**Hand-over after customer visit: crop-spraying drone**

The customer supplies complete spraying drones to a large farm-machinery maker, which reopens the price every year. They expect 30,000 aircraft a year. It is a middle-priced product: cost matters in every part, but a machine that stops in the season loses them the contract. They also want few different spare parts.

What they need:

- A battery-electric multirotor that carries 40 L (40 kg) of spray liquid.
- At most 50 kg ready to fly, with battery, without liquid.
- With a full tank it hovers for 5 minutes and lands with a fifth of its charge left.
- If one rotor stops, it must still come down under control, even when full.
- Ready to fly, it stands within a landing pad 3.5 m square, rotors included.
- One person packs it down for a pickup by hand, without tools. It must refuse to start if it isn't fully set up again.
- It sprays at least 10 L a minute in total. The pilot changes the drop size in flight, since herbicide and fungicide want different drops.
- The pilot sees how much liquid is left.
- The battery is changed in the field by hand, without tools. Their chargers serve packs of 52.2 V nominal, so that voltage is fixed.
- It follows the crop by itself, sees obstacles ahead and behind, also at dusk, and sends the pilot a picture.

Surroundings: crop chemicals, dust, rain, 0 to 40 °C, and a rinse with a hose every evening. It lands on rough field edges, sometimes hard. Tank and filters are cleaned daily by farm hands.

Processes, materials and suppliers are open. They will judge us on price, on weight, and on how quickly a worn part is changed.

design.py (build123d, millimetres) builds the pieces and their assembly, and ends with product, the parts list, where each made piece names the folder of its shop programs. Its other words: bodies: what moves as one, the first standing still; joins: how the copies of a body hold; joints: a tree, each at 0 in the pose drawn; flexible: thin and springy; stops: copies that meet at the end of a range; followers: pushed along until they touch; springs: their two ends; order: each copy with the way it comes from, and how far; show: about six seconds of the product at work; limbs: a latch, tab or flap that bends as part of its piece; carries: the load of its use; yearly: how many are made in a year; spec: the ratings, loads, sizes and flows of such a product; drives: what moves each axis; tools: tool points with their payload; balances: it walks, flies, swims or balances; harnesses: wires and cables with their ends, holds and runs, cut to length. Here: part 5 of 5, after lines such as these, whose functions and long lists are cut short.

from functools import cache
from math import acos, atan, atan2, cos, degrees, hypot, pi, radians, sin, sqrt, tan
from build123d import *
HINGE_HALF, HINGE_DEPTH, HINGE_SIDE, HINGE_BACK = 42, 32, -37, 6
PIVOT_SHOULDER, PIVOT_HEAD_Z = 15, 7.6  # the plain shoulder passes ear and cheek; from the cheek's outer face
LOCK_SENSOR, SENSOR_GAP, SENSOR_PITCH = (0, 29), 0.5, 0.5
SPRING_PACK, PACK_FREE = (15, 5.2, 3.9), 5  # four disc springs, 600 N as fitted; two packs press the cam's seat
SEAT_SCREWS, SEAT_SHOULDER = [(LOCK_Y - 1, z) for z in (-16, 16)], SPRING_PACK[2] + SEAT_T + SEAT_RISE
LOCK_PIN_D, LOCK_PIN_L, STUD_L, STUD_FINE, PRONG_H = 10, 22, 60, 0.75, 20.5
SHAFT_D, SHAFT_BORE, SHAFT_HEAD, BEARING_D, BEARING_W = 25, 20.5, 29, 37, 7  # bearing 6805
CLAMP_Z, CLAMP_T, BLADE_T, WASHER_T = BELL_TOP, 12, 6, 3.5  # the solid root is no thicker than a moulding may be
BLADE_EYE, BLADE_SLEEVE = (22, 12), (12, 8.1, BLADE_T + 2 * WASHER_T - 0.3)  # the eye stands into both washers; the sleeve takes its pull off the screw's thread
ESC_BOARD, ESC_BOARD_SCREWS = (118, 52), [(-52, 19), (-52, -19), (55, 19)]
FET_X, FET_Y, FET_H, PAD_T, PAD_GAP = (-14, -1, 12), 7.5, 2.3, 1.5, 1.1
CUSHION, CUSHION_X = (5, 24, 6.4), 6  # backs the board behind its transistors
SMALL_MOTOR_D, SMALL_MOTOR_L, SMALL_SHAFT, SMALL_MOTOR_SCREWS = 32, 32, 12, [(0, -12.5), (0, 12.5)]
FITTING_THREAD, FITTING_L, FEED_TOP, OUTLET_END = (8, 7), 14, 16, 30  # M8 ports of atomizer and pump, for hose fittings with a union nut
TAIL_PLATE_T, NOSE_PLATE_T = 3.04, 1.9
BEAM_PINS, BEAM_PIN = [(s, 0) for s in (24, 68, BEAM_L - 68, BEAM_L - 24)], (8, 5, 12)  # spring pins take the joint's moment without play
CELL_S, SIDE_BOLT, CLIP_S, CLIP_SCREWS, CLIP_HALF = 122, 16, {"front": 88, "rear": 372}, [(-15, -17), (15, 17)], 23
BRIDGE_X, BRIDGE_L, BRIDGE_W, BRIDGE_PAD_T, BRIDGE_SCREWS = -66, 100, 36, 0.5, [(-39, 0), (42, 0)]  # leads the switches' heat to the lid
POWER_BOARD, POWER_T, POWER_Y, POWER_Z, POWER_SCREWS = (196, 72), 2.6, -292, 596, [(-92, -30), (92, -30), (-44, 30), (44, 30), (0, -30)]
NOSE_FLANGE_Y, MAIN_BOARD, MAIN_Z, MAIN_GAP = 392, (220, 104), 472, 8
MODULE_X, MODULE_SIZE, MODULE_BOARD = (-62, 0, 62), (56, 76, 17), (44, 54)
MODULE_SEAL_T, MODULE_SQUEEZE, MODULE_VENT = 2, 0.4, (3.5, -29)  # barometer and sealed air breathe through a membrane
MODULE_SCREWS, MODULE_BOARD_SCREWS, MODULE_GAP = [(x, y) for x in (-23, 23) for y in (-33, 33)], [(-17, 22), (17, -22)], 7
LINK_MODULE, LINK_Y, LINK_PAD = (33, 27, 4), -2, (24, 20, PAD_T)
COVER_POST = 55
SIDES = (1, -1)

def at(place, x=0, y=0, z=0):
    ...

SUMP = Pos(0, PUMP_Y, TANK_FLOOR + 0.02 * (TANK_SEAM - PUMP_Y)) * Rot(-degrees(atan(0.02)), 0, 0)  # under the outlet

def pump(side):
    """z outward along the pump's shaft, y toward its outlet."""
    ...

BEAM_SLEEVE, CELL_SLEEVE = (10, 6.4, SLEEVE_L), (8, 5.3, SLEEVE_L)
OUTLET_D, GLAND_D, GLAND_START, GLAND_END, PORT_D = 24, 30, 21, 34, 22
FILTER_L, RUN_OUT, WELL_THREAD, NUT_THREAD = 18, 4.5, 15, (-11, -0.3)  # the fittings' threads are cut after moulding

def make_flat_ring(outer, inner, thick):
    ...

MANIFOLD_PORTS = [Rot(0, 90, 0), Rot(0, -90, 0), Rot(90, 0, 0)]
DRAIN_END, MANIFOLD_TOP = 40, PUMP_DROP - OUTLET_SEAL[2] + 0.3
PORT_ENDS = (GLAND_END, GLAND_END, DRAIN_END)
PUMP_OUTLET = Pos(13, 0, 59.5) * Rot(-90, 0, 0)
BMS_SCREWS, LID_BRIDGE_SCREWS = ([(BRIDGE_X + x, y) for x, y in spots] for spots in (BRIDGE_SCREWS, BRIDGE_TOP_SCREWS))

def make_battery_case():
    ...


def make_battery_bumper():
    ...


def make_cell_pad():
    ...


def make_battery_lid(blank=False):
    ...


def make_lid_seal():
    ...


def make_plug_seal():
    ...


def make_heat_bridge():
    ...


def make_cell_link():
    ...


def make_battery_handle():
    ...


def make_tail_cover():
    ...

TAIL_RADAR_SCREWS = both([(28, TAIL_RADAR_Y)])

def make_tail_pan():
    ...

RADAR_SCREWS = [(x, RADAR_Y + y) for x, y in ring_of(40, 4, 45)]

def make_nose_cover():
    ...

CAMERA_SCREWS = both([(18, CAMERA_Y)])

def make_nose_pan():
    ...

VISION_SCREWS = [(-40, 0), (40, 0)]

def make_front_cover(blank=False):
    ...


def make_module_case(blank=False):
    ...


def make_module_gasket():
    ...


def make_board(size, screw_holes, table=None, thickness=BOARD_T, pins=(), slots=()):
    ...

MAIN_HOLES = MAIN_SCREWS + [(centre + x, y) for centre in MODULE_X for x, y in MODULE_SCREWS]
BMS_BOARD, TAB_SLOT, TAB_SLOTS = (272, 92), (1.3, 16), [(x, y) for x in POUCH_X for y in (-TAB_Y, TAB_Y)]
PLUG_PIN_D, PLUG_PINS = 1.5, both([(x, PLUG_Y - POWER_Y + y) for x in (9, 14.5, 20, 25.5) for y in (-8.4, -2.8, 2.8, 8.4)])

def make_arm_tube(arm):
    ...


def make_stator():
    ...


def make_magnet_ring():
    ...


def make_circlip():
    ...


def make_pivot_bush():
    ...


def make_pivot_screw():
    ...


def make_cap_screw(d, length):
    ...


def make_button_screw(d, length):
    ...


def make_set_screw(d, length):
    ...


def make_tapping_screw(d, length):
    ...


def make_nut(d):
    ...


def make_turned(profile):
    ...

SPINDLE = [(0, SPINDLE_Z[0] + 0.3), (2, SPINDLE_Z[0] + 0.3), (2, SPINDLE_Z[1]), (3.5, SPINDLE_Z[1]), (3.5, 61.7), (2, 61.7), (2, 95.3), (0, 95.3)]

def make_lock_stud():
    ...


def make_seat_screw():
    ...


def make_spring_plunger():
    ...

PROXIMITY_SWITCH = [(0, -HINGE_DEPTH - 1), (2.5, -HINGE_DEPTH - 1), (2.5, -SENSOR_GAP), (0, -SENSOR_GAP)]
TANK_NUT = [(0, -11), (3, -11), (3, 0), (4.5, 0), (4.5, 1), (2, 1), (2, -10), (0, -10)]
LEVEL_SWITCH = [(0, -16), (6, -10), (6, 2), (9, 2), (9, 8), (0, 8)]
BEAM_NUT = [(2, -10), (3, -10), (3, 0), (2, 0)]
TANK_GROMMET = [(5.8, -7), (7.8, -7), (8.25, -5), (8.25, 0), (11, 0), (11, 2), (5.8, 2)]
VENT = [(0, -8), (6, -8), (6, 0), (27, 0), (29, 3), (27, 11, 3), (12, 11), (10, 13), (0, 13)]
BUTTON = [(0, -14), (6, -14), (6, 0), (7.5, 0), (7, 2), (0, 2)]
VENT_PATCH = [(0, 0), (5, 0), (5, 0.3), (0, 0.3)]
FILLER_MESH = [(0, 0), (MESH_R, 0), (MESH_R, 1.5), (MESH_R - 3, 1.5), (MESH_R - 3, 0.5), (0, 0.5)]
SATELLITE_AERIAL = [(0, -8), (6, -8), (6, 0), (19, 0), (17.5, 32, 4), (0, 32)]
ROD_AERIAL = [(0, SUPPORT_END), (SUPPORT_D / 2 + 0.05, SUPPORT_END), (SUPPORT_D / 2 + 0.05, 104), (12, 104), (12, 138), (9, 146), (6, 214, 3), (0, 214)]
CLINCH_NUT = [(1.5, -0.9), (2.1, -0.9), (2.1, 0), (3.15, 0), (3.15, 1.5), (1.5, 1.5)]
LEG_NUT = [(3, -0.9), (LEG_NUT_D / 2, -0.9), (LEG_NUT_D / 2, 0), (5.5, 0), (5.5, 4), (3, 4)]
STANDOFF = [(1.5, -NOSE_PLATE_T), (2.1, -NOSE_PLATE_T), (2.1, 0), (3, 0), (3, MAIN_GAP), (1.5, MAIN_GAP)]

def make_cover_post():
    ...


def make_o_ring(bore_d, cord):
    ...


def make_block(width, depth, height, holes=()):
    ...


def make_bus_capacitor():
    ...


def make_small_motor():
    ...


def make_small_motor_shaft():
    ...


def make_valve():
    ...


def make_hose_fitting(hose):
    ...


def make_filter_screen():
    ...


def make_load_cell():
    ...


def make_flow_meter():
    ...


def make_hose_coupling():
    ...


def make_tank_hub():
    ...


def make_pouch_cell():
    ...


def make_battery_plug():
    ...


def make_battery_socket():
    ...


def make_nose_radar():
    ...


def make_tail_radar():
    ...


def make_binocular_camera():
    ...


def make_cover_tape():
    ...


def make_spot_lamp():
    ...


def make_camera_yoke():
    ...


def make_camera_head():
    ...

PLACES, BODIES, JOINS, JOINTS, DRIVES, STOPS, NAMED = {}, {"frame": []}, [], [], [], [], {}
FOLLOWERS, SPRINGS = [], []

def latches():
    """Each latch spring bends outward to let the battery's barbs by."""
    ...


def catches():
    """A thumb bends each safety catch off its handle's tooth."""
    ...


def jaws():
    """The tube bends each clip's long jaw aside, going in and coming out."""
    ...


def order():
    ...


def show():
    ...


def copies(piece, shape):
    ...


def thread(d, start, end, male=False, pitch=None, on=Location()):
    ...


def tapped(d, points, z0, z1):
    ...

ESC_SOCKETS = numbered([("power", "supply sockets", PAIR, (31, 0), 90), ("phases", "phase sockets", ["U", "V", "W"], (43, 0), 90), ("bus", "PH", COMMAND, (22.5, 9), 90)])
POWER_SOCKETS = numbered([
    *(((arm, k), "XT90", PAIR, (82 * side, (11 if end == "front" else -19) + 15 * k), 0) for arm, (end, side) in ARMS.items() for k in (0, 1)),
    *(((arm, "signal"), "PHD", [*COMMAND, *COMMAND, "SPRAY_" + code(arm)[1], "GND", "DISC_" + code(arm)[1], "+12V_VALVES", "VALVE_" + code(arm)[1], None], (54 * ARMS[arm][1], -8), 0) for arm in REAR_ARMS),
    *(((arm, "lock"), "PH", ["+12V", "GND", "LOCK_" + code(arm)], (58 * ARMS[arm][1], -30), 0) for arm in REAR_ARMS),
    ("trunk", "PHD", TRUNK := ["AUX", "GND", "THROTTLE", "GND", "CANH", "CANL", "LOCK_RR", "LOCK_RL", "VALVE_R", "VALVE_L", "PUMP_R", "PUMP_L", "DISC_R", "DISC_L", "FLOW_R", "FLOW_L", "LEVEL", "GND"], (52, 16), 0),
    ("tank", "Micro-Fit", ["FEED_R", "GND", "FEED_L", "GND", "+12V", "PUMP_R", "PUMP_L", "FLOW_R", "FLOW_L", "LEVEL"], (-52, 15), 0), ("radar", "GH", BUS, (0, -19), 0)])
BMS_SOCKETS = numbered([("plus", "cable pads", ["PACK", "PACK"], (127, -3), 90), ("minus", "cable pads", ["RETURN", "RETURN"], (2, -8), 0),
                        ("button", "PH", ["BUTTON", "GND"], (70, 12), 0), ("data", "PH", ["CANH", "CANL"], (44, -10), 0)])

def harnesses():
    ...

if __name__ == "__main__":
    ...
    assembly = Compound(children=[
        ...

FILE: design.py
        *copies("Battery case", make_battery_case()),  # Battery case
        *copies("Battery bumper", make_battery_bumper()),  # Battery bumper
        *copies("Cell pad", make_cell_pad()),  # Cell pad
        *copies("Battery lid", make_battery_lid()),  # Battery lid
        *copies("Lid seal", make_lid_seal()),  # Lid seal
        *copies("Plug seal", make_plug_seal()),  # Plug seal
        *copies("Heat bridge", make_heat_bridge()),  # Heat bridge
        *copies("Cell link", make_cell_link()),  # Cell link
        *copies("Battery handle", make_battery_handle()),  # Battery handle
        *copies("Tail cover", make_tail_cover()),  # Tail cover
        *copies("Tail pan", make_tail_pan()),  # Tail pan
        *copies("Nose cover", make_nose_cover()),  # Nose cover
        *copies("Nose pan", make_nose_pan()),  # Nose pan
        *copies("Front cover", make_front_cover()),  # Front cover
        *copies("Module case", make_module_case()),  # Module case
        *copies("Module gasket", make_module_gasket()),  # Module gasket
        *copies("Controller board", make_board(ESC_BOARD, ESC_BOARD_SCREWS, ESC_SOCKETS)),  # Controller board
        *copies("Power board", make_board(POWER_BOARD, POWER_SCREWS, POWER_SOCKETS, POWER_T, PLUG_PINS)),  # Power board
        *copies("Distribution board", make_board(MAIN_BOARD, MAIN_HOLES)),  # Distribution board
        *copies("Avionics board", make_board(MODULE_BOARD, MODULE_BOARD_SCREWS)),  # Avionics board
        *copies("Radio board", make_board(MODULE_BOARD, MODULE_BOARD_SCREWS)),  # Radio board
        *copies("Spray board", make_board(MODULE_BOARD, MODULE_BOARD_SCREWS)),  # Spray board
        *copies("Battery board", make_board(BMS_BOARD, BMS_SCREWS, BMS_SOCKETS, slots=TAB_SLOTS)),  # Battery board
        *copies("Front right tube", make_arm_tube("front right")),  # Front right tube
        *copies("Front left tube", make_arm_tube("front left")),  # Front left tube
        *copies("Rear right tube", make_arm_tube("rear right")),  # Rear right tube
        *copies("Rear left tube", make_arm_tube("rear left")),  # Rear left tube
        *copies("Stator", make_stator()),  # Stator
        *copies("Magnet ring", make_magnet_ring()),  # Magnet ring
        *copies("Bearing outer ring", make_flat_ring(BEARING_D, 29.3, BEARING_W)),  # Bearing outer ring
        *copies("Bearing inner ring", make_flat_ring(28.8, SHAFT_D, BEARING_W)),  # Bearing inner ring
        *copies("Circlip", make_circlip()),  # Circlip
        *copies("Blade washer", make_flat_ring(30, BLADE_EYE[0] + 0.5, WASHER_T)),  # Blade washer
        *copies("Blade sleeve", make_flat_ring(*BLADE_SLEEVE)),  # Blade sleeve
        *copies("Lock washer", make_flat_ring(9, 5.4, 2)),  # Lock washer
        *copies("Beam sleeve", make_flat_ring(*BEAM_SLEEVE)),  # Beam sleeve
        *copies("Beam pin", make_flat_ring(*BEAM_PIN)),  # Beam pin
        *copies("Cell sleeve", make_flat_ring(*CELL_SLEEVE)),  # Cell sleeve
        *copies("Beam nut", make_turned(BEAM_NUT)),  # Beam nut
        *copies("Pivot bush", make_pivot_bush()),  # Pivot bush
        *copies("Pivot screw", make_pivot_screw()),  # Pivot screw
        *copies("Lock stud", make_lock_stud()),  # Lock stud
        *copies("Lock switch", make_turned(PROXIMITY_SWITCH)),  # Lock switch
        *copies("Lock spring", make_flat_ring(*SPRING_PACK)),  # Lock spring
        *copies("Seat screw", make_seat_screw()),  # Seat screw
        *copies("Arm ejector", make_spring_plunger()),  # Arm ejector
        *copies("Thermal pad", make_block(38, 22, PAD_T)),  # Thermal pad
        *copies("Bus capacitor", make_bus_capacitor()),  # Bus capacitor
        *copies("Board cushion", make_block(*CUSHION)),  # Board cushion
        *copies("Bridge pad", make_block(BRIDGE_L + 2, BRIDGE_W + 2, BRIDGE_PAD_T, BRIDGE_SCREWS)),  # Bridge pad
        *copies("Vent patch", make_turned(VENT_PATCH)),  # Vent patch
        *copies("Cover tape", make_cover_tape()),  # Cover tape
        *copies("Spray motor", make_small_motor()),  # Spray motor
        *copies("Spray motor shaft", make_small_motor_shaft()),  # Spray motor shaft
        *copies("Valve", make_valve()),  # Valve
        *copies("Rod aerial", make_turned(ROD_AERIAL)),  # Rod aerial
        *copies("Satellite aerial", make_turned(SATELLITE_AERIAL)),  # Satellite aerial
        *copies("Panel nut", make_nut(12)),  # Panel nut
        *copies("Load cell", make_load_cell()),  # Load cell
        *copies("Flow meter", make_flow_meter()),  # Flow meter
        *copies("Tank hub", make_tank_hub()),  # Tank hub
        *copies("Hose coupling", make_hose_coupling()),  # Hose coupling
        *copies("Pump fitting", make_hose_fitting(10)),  # Pump fitting
        *copies("Atomizer fitting", make_hose_fitting(8)),  # Atomizer fitting
        *copies("Level switch", make_turned(LEVEL_SWITCH)),  # Level switch
        *copies("Tank grommet", make_turned(TANK_GROMMET)),  # Tank grommet
        *copies("Tank nut", make_turned(TANK_NUT)),  # Tank nut
        *copies("Vent valve", make_turned(VENT)),  # Vent valve
        *copies("Filler mesh", make_turned(FILLER_MESH)),  # Filler mesh
        *copies("Filter screen", make_filter_screen()),  # Filter screen
        *copies("Outer magnet", make_flat_ring(39.9, 31, 14)),  # Outer magnet
        *copies("Inner magnet", make_flat_ring(24, 10.1, 14)),  # Inner magnet
        *copies("Pump spindle", make_turned(SPINDLE)),  # Pump spindle
        *copies("Pump O-ring", make_o_ring(48, 2)),  # Pump O-ring
        *copies("Gland O-ring", make_o_ring(21, 2)),  # Gland O-ring
        *copies("Gland washer", make_flat_ring(28, PORT_D + 0.2, 2)),  # Gland washer
        *copies("Pouch cell", make_pouch_cell()),  # Pouch cell
        *copies("Battery plug", make_battery_plug()),  # Battery plug
        *copies("Battery socket", make_battery_socket()),  # Battery socket
        *copies("Power button", make_turned(BUTTON)),  # Power button
        *copies("Nose radar", make_nose_radar()),  # Nose radar
        *copies("Tail radar", make_tail_radar()),  # Tail radar
        *copies("Binocular camera", make_binocular_camera()),  # Binocular camera
        *copies("Spot lamp", make_spot_lamp()),  # Spot lamp
        *copies("Camera yoke", make_camera_yoke()),  # Camera yoke
        *copies("Camera head", make_camera_head()),  # Camera head
        *copies("Stacking connector", make_block(6, 22, MODULE_GAP - MODULE_SQUEEZE)),  # Stacking connector
        *copies("Link module", make_block(*LINK_MODULE)),  # Link module
        *copies("Link pad", make_block(*LINK_PAD)),  # Link pad
        *copies("Standoff", make_turned(STANDOFF)),  # Standoff
        *copies("Clinch nut", make_turned(CLINCH_NUT)),  # Clinch nut
        *copies("Leg nut", make_turned(LEG_NUT)),  # Leg nut
        *copies("Cover post", make_cover_post()),  # Cover post
        *copies("Lock nut M4", make_nut(4)),  # Lock nut M4
        *copies("Lock nut M6", make_nut(6)),  # Lock nut M6
        *copies("Lock nut M8", make_nut(8)),  # Lock nut M8
        *copies("Button screw M3x10", make_button_screw(3, 10)),  # Button screw M3x10
        *copies("Button screw M3x12", make_button_screw(3, 12)),  # Button screw M3x12
        *copies("Button screw M3x8", make_button_screw(3, 8)),  # Button screw M3x8
        *copies("Button screw M4x10", make_button_screw(4, 10)),  # Button screw M4x10
        *copies("Button screw M4x12", make_button_screw(4, 12)),  # Button screw M4x12
        *copies("Button screw M4x16", make_button_screw(4, 16)),  # Button screw M4x16
        *copies("Button screw M5x35", make_button_screw(5, 35)),  # Button screw M5x35
        *copies("Button screw M5x40", make_button_screw(5, 40)),  # Button screw M5x40
        *copies("Button screw M5x8", make_button_screw(5, 8)),  # Button screw M5x8
        *copies("Button screw M6x35", make_button_screw(6, 35)),  # Button screw M6x35
        *copies("Button screw M8x30", make_button_screw(8, 30)),  # Button screw M8x30
        *copies("Cap screw M3x25", make_cap_screw(3, 25)),  # Cap screw M3x25
        *copies("Cap screw M4x35", make_cap_screw(4, 35)),  # Cap screw M4x35
        *copies("Cap screw M4x45", make_cap_screw(4, 45)),  # Cap screw M4x45
        *copies("Cap screw M5x10", make_cap_screw(5, 10)),  # Cap screw M5x10
        *copies("Cap screw M5x20", make_cap_screw(5, 20)),  # Cap screw M5x20
        *copies("Cap screw M6x16", make_cap_screw(6, 16)),  # Cap screw M6x16
        *copies("Cap screw M6x20", make_cap_screw(6, 20)),  # Cap screw M6x20
        *copies("Set screw M3x4", make_set_screw(3, 4)),  # Set screw M3x4
        *copies("Tapping screw 2.9x9.5", make_tapping_screw(2.9, 9.5)),  # Tapping screw 2.9x9.5
        *copies("Tapping screw 3.5x13", make_tapping_screw(3.5, 13)),  # Tapping screw 3.5x13

        *copies("Tapping screw 3.5x16", make_tapping_screw(3.5, 16)),  # Tapping screw 3.5x16
    ])

product = {
    "name": "Crop-spraying drone",
    "yearly": 30000,
    "pieces": {
        "Leg hoop": {"folder": "leg_hoop", "material": "aluminium 6061-T6", "finish": "black paint"},
        "Crossbar": {"folder": "crossbar", "material": "aluminium 6061-T6", "finish": "black paint"},
        "Tee cover": {"folder": "tee_cover", "material": "PA6-GF30", "finish": "black plastic"},
        "Tee body": {"folder": "tee_body", "material": "PA6-GF30", "finish": "black plastic"},
        "Foot": {"folder": "foot", "material": "rubber EPDM", "finish": "black rubber"},
        "Leg socket": {"folder": "leg_socket", "material": "aluminium A380", "finish": "black paint"},
        "Right beam": {"folder": "right_beam", "material": "aluminium 6061-T6", "finish": "black anodised"},
        "Left beam": {"folder": "left_beam", "material": "aluminium 6061-T6", "finish": "black anodised"},
        "Front frame": {"folder": "front_frame", "material": "aluminium A380", "finish": "black paint"},
        "Rear frame": {"folder": "rear_frame", "material": "aluminium A380", "finish": "black paint"},
        "Tail plate": {"folder": "tail_plate", "material": "aluminium 5052-H32", "finish": "black anodised"},
        "Nose plate": {"folder": "nose_plate", "material": "aluminium 5052-H32", "finish": "black anodised"},
        "Upper arm clip": {"folder": "upper_arm_clip", "material": "PA6-GF30", "finish": "black plastic"},
        "Lower arm clip": {"folder": "lower_arm_clip", "material": "PA6-GF30", "finish": "black plastic"},
        "Right battery guide": {"folder": "right_battery_guide", "material": "PA6-GF30", "finish": "black plastic"},
        "Left battery guide": {"folder": "left_battery_guide", "material": "PA6-GF30", "finish": "black plastic"},
        "Latch spring": {"folder": "latch_spring", "material": "stainless spring steel 301", "finish": "stainless steel", "flexible": True},
        "Hinge base": {"folder": "hinge_base", "material": "aluminium A380", "finish": "black paint"},
        "Right arm root": {"folder": "right_arm_root", "material": "aluminium A380", "finish": "black paint"},
        "Left arm root": {"folder": "left_arm_root", "material": "aluminium A380", "finish": "black paint"},
        "Right lock handle": {"folder": "right_lock_handle", "material": "aluminium A380", "finish": "black paint"},
        "Left lock handle": {"folder": "left_lock_handle", "material": "aluminium A380", "finish": "black paint"},
        "Cam seat": {"folder": "cam_seat", "material": "stainless steel 420", "finish": "stainless steel"},
        "Safety catch": {"folder": "safety_catch", "material": "stainless spring steel 301", "finish": "stainless steel", "flexible": True},
        "Front grommet": {"folder": "front_grommet", "material": "rubber EPDM", "finish": "black rubber"},
        "Rear grommet": {"folder": "rear_grommet", "material": "rubber EPDM", "finish": "black rubber"},
        "Lock pin": {"folder": "lock_pin", "material": "stainless steel 304", "finish": "stainless steel", "threads": [thread(6, (4.95, 0, 0), (-4.95, 0, 0))]},
        "Cam pin": {"folder": "cam_pin", "material": "stainless steel 304", "finish": "stainless steel", "threads": [thread(6, (4.95, 0, 0), (-4.95, 0, 0), pitch=STUD_FINE)]},
        "Front mount grommet": {"folder": "front_mount_grommet", "material": "rubber EPDM", "finish": "black rubber"},
        "Rear mount grommet": {"folder": "rear_mount_grommet", "material": "rubber EPDM", "finish": "black rubber"},
        "Motor mount": {"folder": "motor_mount", "material": "aluminium A380", "finish": "aluminium"},
        "Controller case": {"folder": "controller_case", "material": "aluminium A380", "finish": "#2b2e31 paint"},
        "Controller gasket": {"folder": "controller_gasket", "material": "silicone", "finish": "black rubber"},
        "Lens gasket": {"folder": "lens_gasket", "material": "silicone", "finish": "black rubber"},
        "Lamp lens": {"folder": "lamp_lens", "material": "PC", "finish": "clear"},
        "Motor guard": {"folder": "motor_guard", "material": "PP", "finish": "black plastic"},
        "Motor base": {"folder": "motor_base", "material": "aluminium A380", "finish": "black paint"},
        "Motor bell": {"folder": "motor_bell", "material": "aluminium A380", "finish": "black paint"},
        "Rotor shaft": {"folder": "rotor_shaft", "material": "stainless steel 303", "finish": "stainless steel"},
        "Bearing cover": {"folder": "bearing_cover", "material": "aluminium A380", "finish": "aluminium"},
        "Support tube": {"folder": "support_tube", "material": "aluminium 6061-T6", "finish": "black anodised"},
        "Cooling cover": {"folder": "cooling_cover", "material": "PA6-GF30", "finish": "black plastic"},
        "Clamp base": {"folder": "clamp_base", "material": "aluminium A380", "finish": "black paint"},
        "Clamp top": {"folder": "clamp_top", "material": "aluminium A380", "finish": "black paint"},
        "Hub cap": {"folder": "hub_cap", "material": "aluminium A380", "finish": "black paint"},
        "Anticlockwise blade": {"folder": "anticlockwise_blade", "material": "PA6-GF30", "finish": "#8793a0 plastic"},
        "Clockwise blade": {"folder": "clockwise_blade", "material": "PA6-GF30", "finish": "#8793a0 plastic"},
        "Stalk cover": {"folder": "stalk_cover", "material": "PA6-GF30", "finish": "black plastic"},
        "Stalk body": {"folder": "stalk_body", "material": "PA6-GF30", "finish": "black plastic"},
        "Atomizer housing": {"folder": "atomizer_housing", "material": "PP-GF30", "finish": "black plastic"},
        "Feed plate": {"folder": "feed_plate", "material": "PP-GF30", "finish": "black plastic"},
        "Atomizer disc": {"folder": "atomizer_disc", "material": "acetal (POM)", "finish": "black plastic"},
        "Disc ring": {"folder": "disc_ring", "material": "acetal (POM)", "finish": "black plastic"},
        "Tank": {"folder": "tank", "material": "HDPE", "finish": "#e4ebf0 plastic"},
        "Tank seat": {"folder": "tank_seat", "material": "HDPE", "finish": "#e4ebf0 plastic"},
        "Tank cap": {"folder": "tank_cap", "material": "PP", "finish": "#33383c plastic"},
        "Cap seal": {"folder": "cap_seal", "material": "rubber EPDM", "finish": "black rubber"},
        "Neck seal": {"folder": "neck_seal", "material": "rubber EPDM", "finish": "black rubber"},
        "Outlet seal": {"folder": "outlet_seal", "material": "rubber EPDM", "finish": "black rubber"},
        "Drain seal": {"folder": "drain_seal", "material": "rubber EPDM", "finish": "black rubber"},
        "Filler strainer": {"folder": "filler_strainer", "material": "PP", "finish": "black plastic"},
        "Outlet filter": {"folder": "outlet_filter", "material": "PP-GF30", "finish": "black plastic", "threads": [thread(OUTLET_D, (0, 0, -RUN_OUT), (0, 0, -FILTER_L), True)]},
        "Manifold": {"folder": "manifold", "material": "PP-GF30", "finish": "black plastic", "threads": [thread(OUTLET_D, (0, 0, MANIFOLD_TOP), (0, 0, MANIFOLD_TOP - WELL_THREAD)),
                     *(thread(GLAND_D, (0, 0, end), (0, 0, GLAND_START), True, on=port) for port, end in zip(MANIFOLD_PORTS, PORT_ENDS))]},
        "Ring nut": {"folder": "ring_nut", "material": "PP-GF30", "finish": "black plastic", "threads": tapped(GLAND_D, [(0, 0)], *NUT_THREAD)},
        "Drain cap": {"folder": "drain_cap", "material": "PP-GF30", "finish": "black plastic", "threads": tapped(GLAND_D, [(0, 0)], *NUT_THREAD)},
        "Pump casing": {"folder": "pump_casing", "material": "PP-GF30", "finish": "black plastic"},
        "Pump shell": {"folder": "pump_shell", "material": "PPS-GF40", "finish": "black plastic"},
        "Impeller": {"folder": "impeller", "material": "PPS-GF40", "finish": "black plastic"},
        "Magnet carrier": {"folder": "magnet_carrier", "material": "PA6-GF30", "finish": "black plastic"},
        "Pump housing": {"folder": "pump_housing", "material": "PA6-GF30", "finish": "black plastic"},
        "Pump cap": {"folder": "pump_cap", "material": "PA6-GF30", "finish": "black plastic"},
        "Pump bracket": {"folder": "pump_bracket", "material": "PA6-GF30", "finish": "black plastic"},
        "Battery case": {"folder": "battery_case", "material": "PC-ABS V0", "finish": "#3a444b plastic"},
        "Battery bumper": {"folder": "battery_bumper", "material": "TPU", "finish": "#2b3237 plastic"},
        "Cell pad": {"folder": "cell_pad", "material": "foam", "finish": "black foam"},
        "Battery lid": {"folder": "battery_lid", "material": "aluminium A380", "finish": "#4b555c paint"},
        "Lid seal": {"folder": "lid_seal", "material": "foam", "finish": "black foam"},
        "Plug seal": {"folder": "plug_seal", "material": "silicone", "finish": "black rubber"},
        "Heat bridge": {"folder": "heat_bridge", "material": "aluminium 6063-T6", "finish": "aluminium"},
        "Cell link": {"folder": "cell_link", "material": "copper", "finish": "tin"},
        "Battery handle": {"folder": "battery_handle", "material": "PA6-GF30", "finish": "#4b555c plastic"},
        "Tail cover": {"folder": "tail_cover", "material": "ASA", "finish": "#93a3ae plastic"},
        "Tail pan": {"folder": "tail_pan", "material": "ASA", "finish": "#93a3ae plastic"},
        "Nose cover": {"folder": "nose_cover", "material": "ASA", "finish": "#93a3ae plastic"},
        "Nose pan": {"folder": "nose_pan", "material": "ASA", "finish": "#93a3ae plastic"},
        "Front cover": {"folder": "front_cover", "material": "ASA", "finish": "#93a3ae plastic"},
        "Module case": {"folder": "module_case", "material": "aluminium A380", "finish": "aluminium"},
        "Module gasket": {"folder": "module_gasket", "material": "silicone", "finish": "black rubber"},
        "Controller board": {"folder": "controller_board", "material": "FR4", "finish": "green plastic"},
        "Power board": {"folder": "power_board", "material": "FR4", "finish": "green plastic"},
        "Distribution board": {"folder": "distribution_board", "material": "FR4", "finish": "green plastic"},
        "Avionics board": {"folder": "avionics_board", "material": "FR4", "finish": "green plastic"},
        "Radio board": {"folder": "radio_board", "material": "FR4", "finish": "green plastic"},
        "Spray board": {"folder": "spray_board", "material": "FR4", "finish": "green plastic"},
        "Battery board": {"folder": "battery_board", "material": "FR4", "finish": "green plastic"},
        "Front right tube": {"bought": "carbon fibre tube 50 x 46, cut and drilled, front right", "material": "carbon fibre composite", "finish": "#23282d plastic", "grams": 255},
        "Front left tube": {"bought": "carbon fibre tube 50 x 46, cut and drilled, front left", "material": "carbon fibre composite", "finish": "#23282d plastic", "grams": 255},
        "Rear right tube": {"bought": "carbon fibre tube 50 x 46, cut and drilled, rear right", "material": "carbon fibre composite", "finish": "#23282d plastic", "grams": 265},
        "Rear left tube": {"bought": "carbon fibre tube 50 x 46, cut and drilled, rear left", "material": "carbon fibre composite", "finish": "#23282d plastic", "grams": 265},
        "Stator": {"bought": "frameless outrunner motor 10033, 48 rpm/V, 52 V 4000 W", "material": "copper on silicon steel", "finish": "copper", "grams": 640},
        "Magnet ring": {"bought": "frameless outrunner motor 10033, 48 rpm/V, 52 V 4000 W", "material": "steel and NdFeB", "finish": "black paint", "grams": 350},
        "Bearing outer ring": {"bought": "BEARING 6805"},
        "Bearing inner ring": {"bought": "BEARING 6805"},
        "Circlip": {"bought": "shaft circlip DIN 471 25 x 1.2", "material": "spring steel", "finish": "blackened steel", "grams": 2, "flexible": True},
        "Blade washer": {"bought": "filled PTFE thrust washer 22.5 x 30 x 3.5", "material": "PTFE", "finish": "black plastic", "grams": 2.3},
        "Blade sleeve": {"bought": "spacer sleeve 12 x 8.1 x 12.7", "material": "stainless steel 304", "finish": "stainless steel", "grams": 6.2},
        "Lock washer": {"bought": "wedge lock washer pair M5, 9 x 2", "material": "stainless steel 316", "finish": "stainless steel", "grams": 0.6},
        "Beam sleeve": {"bought": "spacer sleeve 10 x 6.4 x 23.6", "material": "aluminium 7075-T6", "finish": "black anodised", "grams": 3},
        "Beam pin": {"bought": "slotted spring pin ISO 8752 8 x 12", "material": "stainless spring steel 301", "finish": "stainless steel", "grams": 2.7},
        "Cell sleeve": {"bought": "spacer sleeve 8 x 5.3 x 23.6", "material": "aluminium 7075-T6", "finish": "black anodised", "grams": 1.9},
        "Beam nut": {"bought": "flush-head rivet nut M4", "material": "stainless steel 304", "finish": "stainless steel", "grams": 1.2, "threads": [thread(4, (0, 0, 0), (0, 0, -10))]},
        "Pivot bush": {"bought": "flanged bronze bush 10 x 12 x 7", "material": "bronze", "finish": "bronze", "grams": 3},
        "Pivot screw": {"bought": "low-head shoulder screw 10 x 15, M8, stainless", "material": "stainless steel 304", "finish": "stainless steel", "grams": 18, "threads": [thread(8, (0, 0, -PIVOT_SHOULDER), (0, 0, -PIVOT_SHOULDER - 11), True)]},
        "Lock stud": {"bought": "differential adjusting stud M6 x 1 and M6 x 0.75, 60 long, hexagon socket, locking patch", "material": "stainless steel 304", "finish": "stainless steel", "grams": 9, "threads": [thread(6, (0, 0, 0), (0, 0, -22), True, STUD_FINE), thread(6, (0, 0, 20 - STUD_L), (0, 0, -STUD_L), True)]},
        "Lock switch": {"bought": "factor-1 inductive proximity sensor M5 x 0.5, 1 mm on aluminium, 12 V, locking patch", "material": "stainless steel 304", "finish": "stainless steel", "grams": 6, "threads": [thread(5, (0, 0, -SENSOR_GAP), (0, 0, -HINGE_DEPTH - 1), True, SENSOR_PITCH)]},
        "Lock spring": {"bought": f"pack of four disc springs 15 x 5.2 x 0.7, free length {PACK_FREE}, 540 N/mm", "material": "stainless spring steel 301", "finish": "stainless steel", "grams": 3.4},
        "Seat screw": {"bought": "low-head shoulder screw 5 x 8, M4, stainless", "material": "stainless steel 304", "finish": "stainless steel", "grams": 3, "threads": [thread(4, (0, 0, -SEAT_SHOULDER), (0, 0, -SEAT_SHOULDER - 7), True)]},
        "Arm ejector": {"bought": "long spring plunger M8, 4 stroke, 45 to 90 N, locking patch", "material": "stainless steel 304", "finish": "stainless steel", "grams": 8, "threads": [thread(8, (0, 0, -1), (0, 0, 0.5 - HINGE_DEPTH), True)]},
        "Thermal pad": {"bought": "thermal pad 38 x 22 x 1.5, self-adhesive, 6 W/mK", "material": "TPE", "finish": "grey rubber", "grams": 3},
        "Bus capacitor": {"bought": "low-ESR electrolytic capacitor 560 uF 80 V, 12.5 x 35, 4.5 A ripple at 65 C", "material": "aluminium", "finish": "black plastic", "grams": 6},
        "Board cushion": {"bought": "self-adhesive rubber bumper 5 x 24 x 6.4", "material": "rubber EPDM", "finish": "black rubber", "grams": 0.9},
        "Bridge pad": {"bought": "insulating thermal pad 112 x 38 x 0.5, glass-reinforced, 3 W/mK", "material": "silicone", "finish": "grey rubber", "grams": 6},
        "Vent patch": {"bought": "self-adhesive ePTFE vent membrane 10", "material": "acrylic", "finish": "white plastic", "grams": 0.1},
        "Cover tape": {"bought": "closed-cell sealing tape 2 x 0.8, self-adhesive", "material": "foam", "finish": "black foam", "grams": 0.3},
        "Spray motor": {"bought": "sealed brushless motor 3232 with built-in driver, 52 V 100 W, 16000 rpm", "material": "aluminium", "finish": "black paint", "grams": 100, "threads": tapped(3, SMALL_MOTOR_SCREWS, 0, 6)},
        "Spray motor shaft": {"bought": "sealed brushless motor 3232 with built-in driver, 52 V 100 W, 16000 rpm", "material": "stainless steel 304", "finish": "stainless steel", "grams": 8, "threads": [thread(4, (0, 0, -SMALL_SHAFT), (0, 0, -SMALL_SHAFT - 13), True)]},
        "Valve": {"bought": "solenoid shut-off valve 2/2 for crop sprays, 12 V 4 W, push-in ports for hoses of 10 and 8", "material": "PP", "finish": "black plastic", "grams": 95},
        "Rod aerial": {"bought": "rod antenna 2.4 and 5.8 GHz", "material": "ASA", "finish": "black plastic", "grams": 25},
        "Satellite aerial": {"bought": "helical RTK antenna, M12 stud", "material": "ASA", "finish": "#93a3ae plastic", "grams": 25, "threads": [thread(12, (0, 0, 0), (0, 0, -8), True, 1)]},
        "Panel nut": {"bought": "panel nut M12 x 1", "material": "stainless steel 304", "finish": "stainless steel", "grams": 2, "threads": [thread(12, (0, 0, 0), (0, 0, 3), pitch=1)]},
        "Load cell": {"bought": "bending-beam load cell 50 kg with load button", "material": "aluminium", "finish": "black anodised", "grams": 75, "threads": [thread(5, (0, 0, z), (11, 0, z)) for z in (-SIDE_BOLT, SIDE_BOLT)]},
        "Flow meter": {"bought": "two-channel electromagnetic flow meter, 12 V", "material": "PP", "finish": "black plastic", "grams": 160},
        "Tank hub": {"bought": "potted cable junction, five outlets", "material": "PA6", "finish": "black plastic", "grams": 55},
        "Hose coupling": {"bought": "quick-release hose elbow with mounting lugs", "material": "PP", "finish": "black plastic", "grams": 12},
        "Pump fitting": {"bought": "rapid hose fitting M8 with sealing ring, for hose 10 x 7", "material": "stainless steel 316", "finish": "blackened steel", "grams": 11, "threads": [thread(8, (0, 0, 0), (0, 0, -FITTING_THREAD[1]), True)]},
        "Atomizer fitting": {"bought": "rapid hose fitting M8 with sealing ring, for hose 8 x 5.5", "material": "stainless steel 316", "finish": "blackened steel", "grams": 8, "threads": [thread(8, (0, 0, 0), (0, 0, -FITTING_THREAD[1]), True)]},
        "Level switch": {"bought": "optical liquid level sensor, push-in, 12 V", "material": "PP", "finish": "black plastic", "grams": 8},
        "Tank grommet": {"bought": "top-hat tank grommet 12 x 16", "material": "rubber EPDM", "finish": "black rubber", "grams": 1.5},
        "Tank nut": {"bought": "closed-end sealing rivet nut M4", "material": "stainless steel 316", "finish": "stainless steel", "grams": 2, "threads": [thread(4, (0, 0, 1), (0, 0, -10))]},
        "Vent valve": {"bought": "tank breather valve, M12 stud", "material": "PP", "finish": "#33383c plastic", "grams": 14, "threads": [thread(12, (0, 0, 0), (0, 0, -8), True, 1)]},
        "Filler mesh": {"bought": "rimmed woven filter disc 77, 30 mesh", "material": "stainless steel 316", "finish": "stainless steel", "grams": 8},
        "Filter screen": {"bought": "line strainer screen 16 x 43, 50 mesh", "material": "stainless steel 316", "finish": "stainless steel", "grams": 5},
        "Outer magnet": {"bought": "magnetic coupling 0.2 N m, outer ring magnet", "material": "NdFeB", "finish": "nickel", "grams": 52},
        "Inner magnet": {"bought": "magnetic coupling 0.2 N m, encapsulated inner ring magnet", "material": "NdFeB", "finish": "black plastic", "grams": 34},
        "Pump spindle": {"bought": "ceramic pump spindle 4 x 40 with thrust collar", "material": "ceramic", "finish": "white plastic", "grams": 2},
        "Pump O-ring": {"bought": "ORING 48x2", "material": "rubber FKM"},
        "Gland O-ring": {"bought": "ORING 21x2", "material": "rubber FKM"},
        "Gland washer": {"bought": "plastic washer 22.2 x 28 x 2", "material": "PP", "finish": "white plastic", "grams": 0.4},
        "Pouch cell": {"bought": "lithium pouch cell 3.73 V 30 Ah 11 C, in cooling sleeve", "material": "aluminium", "finish": "aluminium", "grams": 745},
        "Battery plug": {"bought": "blade power connector 300 A, 650 A for 10 s, flanged board plug with guide pins", "material": "PBT-GF30", "finish": "black plastic", "grams": 90},
        "Battery socket": {"bought": "blade power connector 300 A, 650 A for 10 s, cable socket with floating contacts", "material": "PBT-GF30", "finish": "black plastic", "grams": 110},
        "Power button": {"bought": "sealed push button switch M12", "material": "stainless steel 304", "finish": "stainless steel", "grams": 8, "threads": [thread(12, (0, 0, 0), (0, 0, -14), True, 1)]},
        "Nose radar": {"bought": "rotating phased-array radar, 12 V 15 W", "material": "ASA", "finish": "#93a3ae plastic", "grams": 600, "threads": tapped(4, RADAR_SCREWS, 0, 9)},
        "Tail radar": {"bought": "rear and downward radar, 12 V 4 W", "material": "ASA", "finish": "#46535c plastic", "grams": 130, "threads": tapped(3, TAIL_RADAR_SCREWS, 0, -7)},
        "Binocular camera": {"bought": "binocular camera module, 12 V 3 W", "material": "aluminium", "finish": "black paint", "grams": 70, "threads": tapped(3, VISION_SCREWS, 0, 7)},
        "Spot lamp": {"bought": "twin LED spot lamp 12 V 3 W, M12 stud", "material": "aluminium", "finish": "black paint", "grams": 22, "threads": [thread(12, (0, 0, 0), (0, 0, -9), True, 1)]},
        "Camera yoke": {"bought": "pilot's camera on a servo tilt gimbal, 12 V 4 W", "material": "PA6", "finish": "black plastic", "grams": 55, "threads": tapped(3, [(x, 0) for x, _ in CAMERA_SCREWS], 0, -7)},
        "Camera head": {"bought": "pilot's camera on a servo tilt gimbal, 12 V 4 W", "material": "PA6", "finish": "black plastic", "grams": 45},
        "Stacking connector": {"bought": "board-to-board connector pair, 2 x 10", "material": "PBT-GF30", "finish": "black plastic", "grams": 2},
        "Link module": {"bought": "OFDM video and control link module, 2.4 and 5.8 GHz, 2 x 2 MIMO, 1 W, two 100BASE-T1 ports and a serial port", "material": "FR4", "finish": "nickel", "grams": 7},
        "Link pad": {"bought": "thermal pad 24 x 20 x 1.5, self-adhesive, 6 W/mK", "material": "TPE", "finish": "grey rubber", "grams": 1.7},
        "Standoff": {"bought": "self-clinching standoff M3 x 10", "material": "stainless steel 304", "finish": "stainless steel", "grams": 1.5, "threads": [thread(3, (0, 0, MAIN_GAP), (0, 0, -NOSE_PLATE_T))]},
        "Clinch nut": {"bought": "CLINCH M3"},
        "Leg nut": {"bought": "CLINCH M6"},
        "Cover post": {"bought": "hexagon standoff M3 x 55, male and female", "material": "stainless steel 304", "finish": "stainless steel", "grams": 11, "threads": [thread(3, (0, 0, 0), (0, 0, -7), True), thread(3, (0, 0, COVER_POST), (0, 0, COVER_POST - 8))]},
        "Lock nut M4": {"bought": "ISO10511 M4", "finish": "stainless steel"},
        "Lock nut M6": {"bought": "ISO7040 M6", "finish": "stainless steel"},
        "Lock nut M8": {"bought": "ISO7040 M8", "finish": "stainless steel"},
        "Button screw M3x10": {"bought": "ISO7380 M3x10", "finish": "stainless steel"},
        "Button screw M3x12": {"bought": "ISO7380 M3x12", "finish": "stainless steel"},
        "Button screw M3x8": {"bought": "ISO7380 M3x8", "finish": "stainless steel"},
        "Button screw M4x10": {"bought": "ISO7380 M4x10", "finish": "stainless steel"},
        "Button screw M4x12": {"bought": "ISO7380 M4x12", "finish": "stainless steel"},
        "Button screw M4x16": {"bought": "ISO7380 M4x16", "finish": "stainless steel"},
        "Button screw M5x35": {"bought": "ISO7380 M5x35", "finish": "stainless steel"},
        "Button screw M5x40": {"bought": "ISO7380 M5x40", "finish": "stainless steel"},
        "Button screw M5x8": {"bought": "ISO7380 M5x8", "finish": "stainless steel"},
        "Button screw M6x35": {"bought": "ISO7380 M6x35", "finish": "stainless steel"},
        "Button screw M8x30": {"bought": "ISO7380 M8x30", "finish": "stainless steel"},
        "Cap screw M3x25": {"bought": "ISO4762 M3x25", "finish": "stainless steel"},
        "Cap screw M4x35": {"bought": "ISO4762 M4x35", "finish": "stainless steel"},
        "Cap screw M4x45": {"bought": "ISO4762 M4x45", "finish": "stainless steel"},
        "Cap screw M5x10": {"bought": "ISO4762 M5x10", "finish": "stainless steel"},
        "Cap screw M5x20": {"bought": "ISO4762 M5x20", "finish": "stainless steel"},
        "Cap screw M6x16": {"bought": "ISO4762 M6x16", "finish": "stainless steel"},
        "Cap screw M6x20": {"bought": "ISO4762 M6x20", "finish": "stainless steel"},
        "Set screw M3x4": {"bought": "ISO4026 M3x4", "finish": "stainless steel"},
        "Tapping screw 2.9x9.5": {"bought": "TAPPING 2.9x9.5", "finish": "stainless steel"},
        "Tapping screw 3.5x13": {"bought": "TAPPING 3.5x13", "finish": "stainless steel"},
        "Tapping screw 3.5x16": {"bought": "TAPPING 3.5x16", "finish": "stainless steel"},
    },
    "order": order(),
    "bodies": BODIES,
    "joins": JOINS,
    "joints": JOINTS,
    "stops": STOPS,
    "drives": DRIVES,
    "limbs": latches() + catches() + jaws(),
    "followers": FOLLOWERS,
    "springs": SPRINGS,
    "harnesses": harnesses(),
    "balances": True,
    "tools": [{"on": "Tank-1", "at": [0, 70, 500], "payload_kg": 40}],
    "carries": [{"on": ["Tank-1"], "newtons": 400}],
    "spec": {"grams": 50000, "volts": 52.2,
             "flows": [{"of": "water", "bar": 1, "in": at(SUMP, 0, 0, 30), "out": at(pump(side) * PUMP_OUTLET, 0, 0, 42)} for side in SIDES]},
    "show": show(),
}
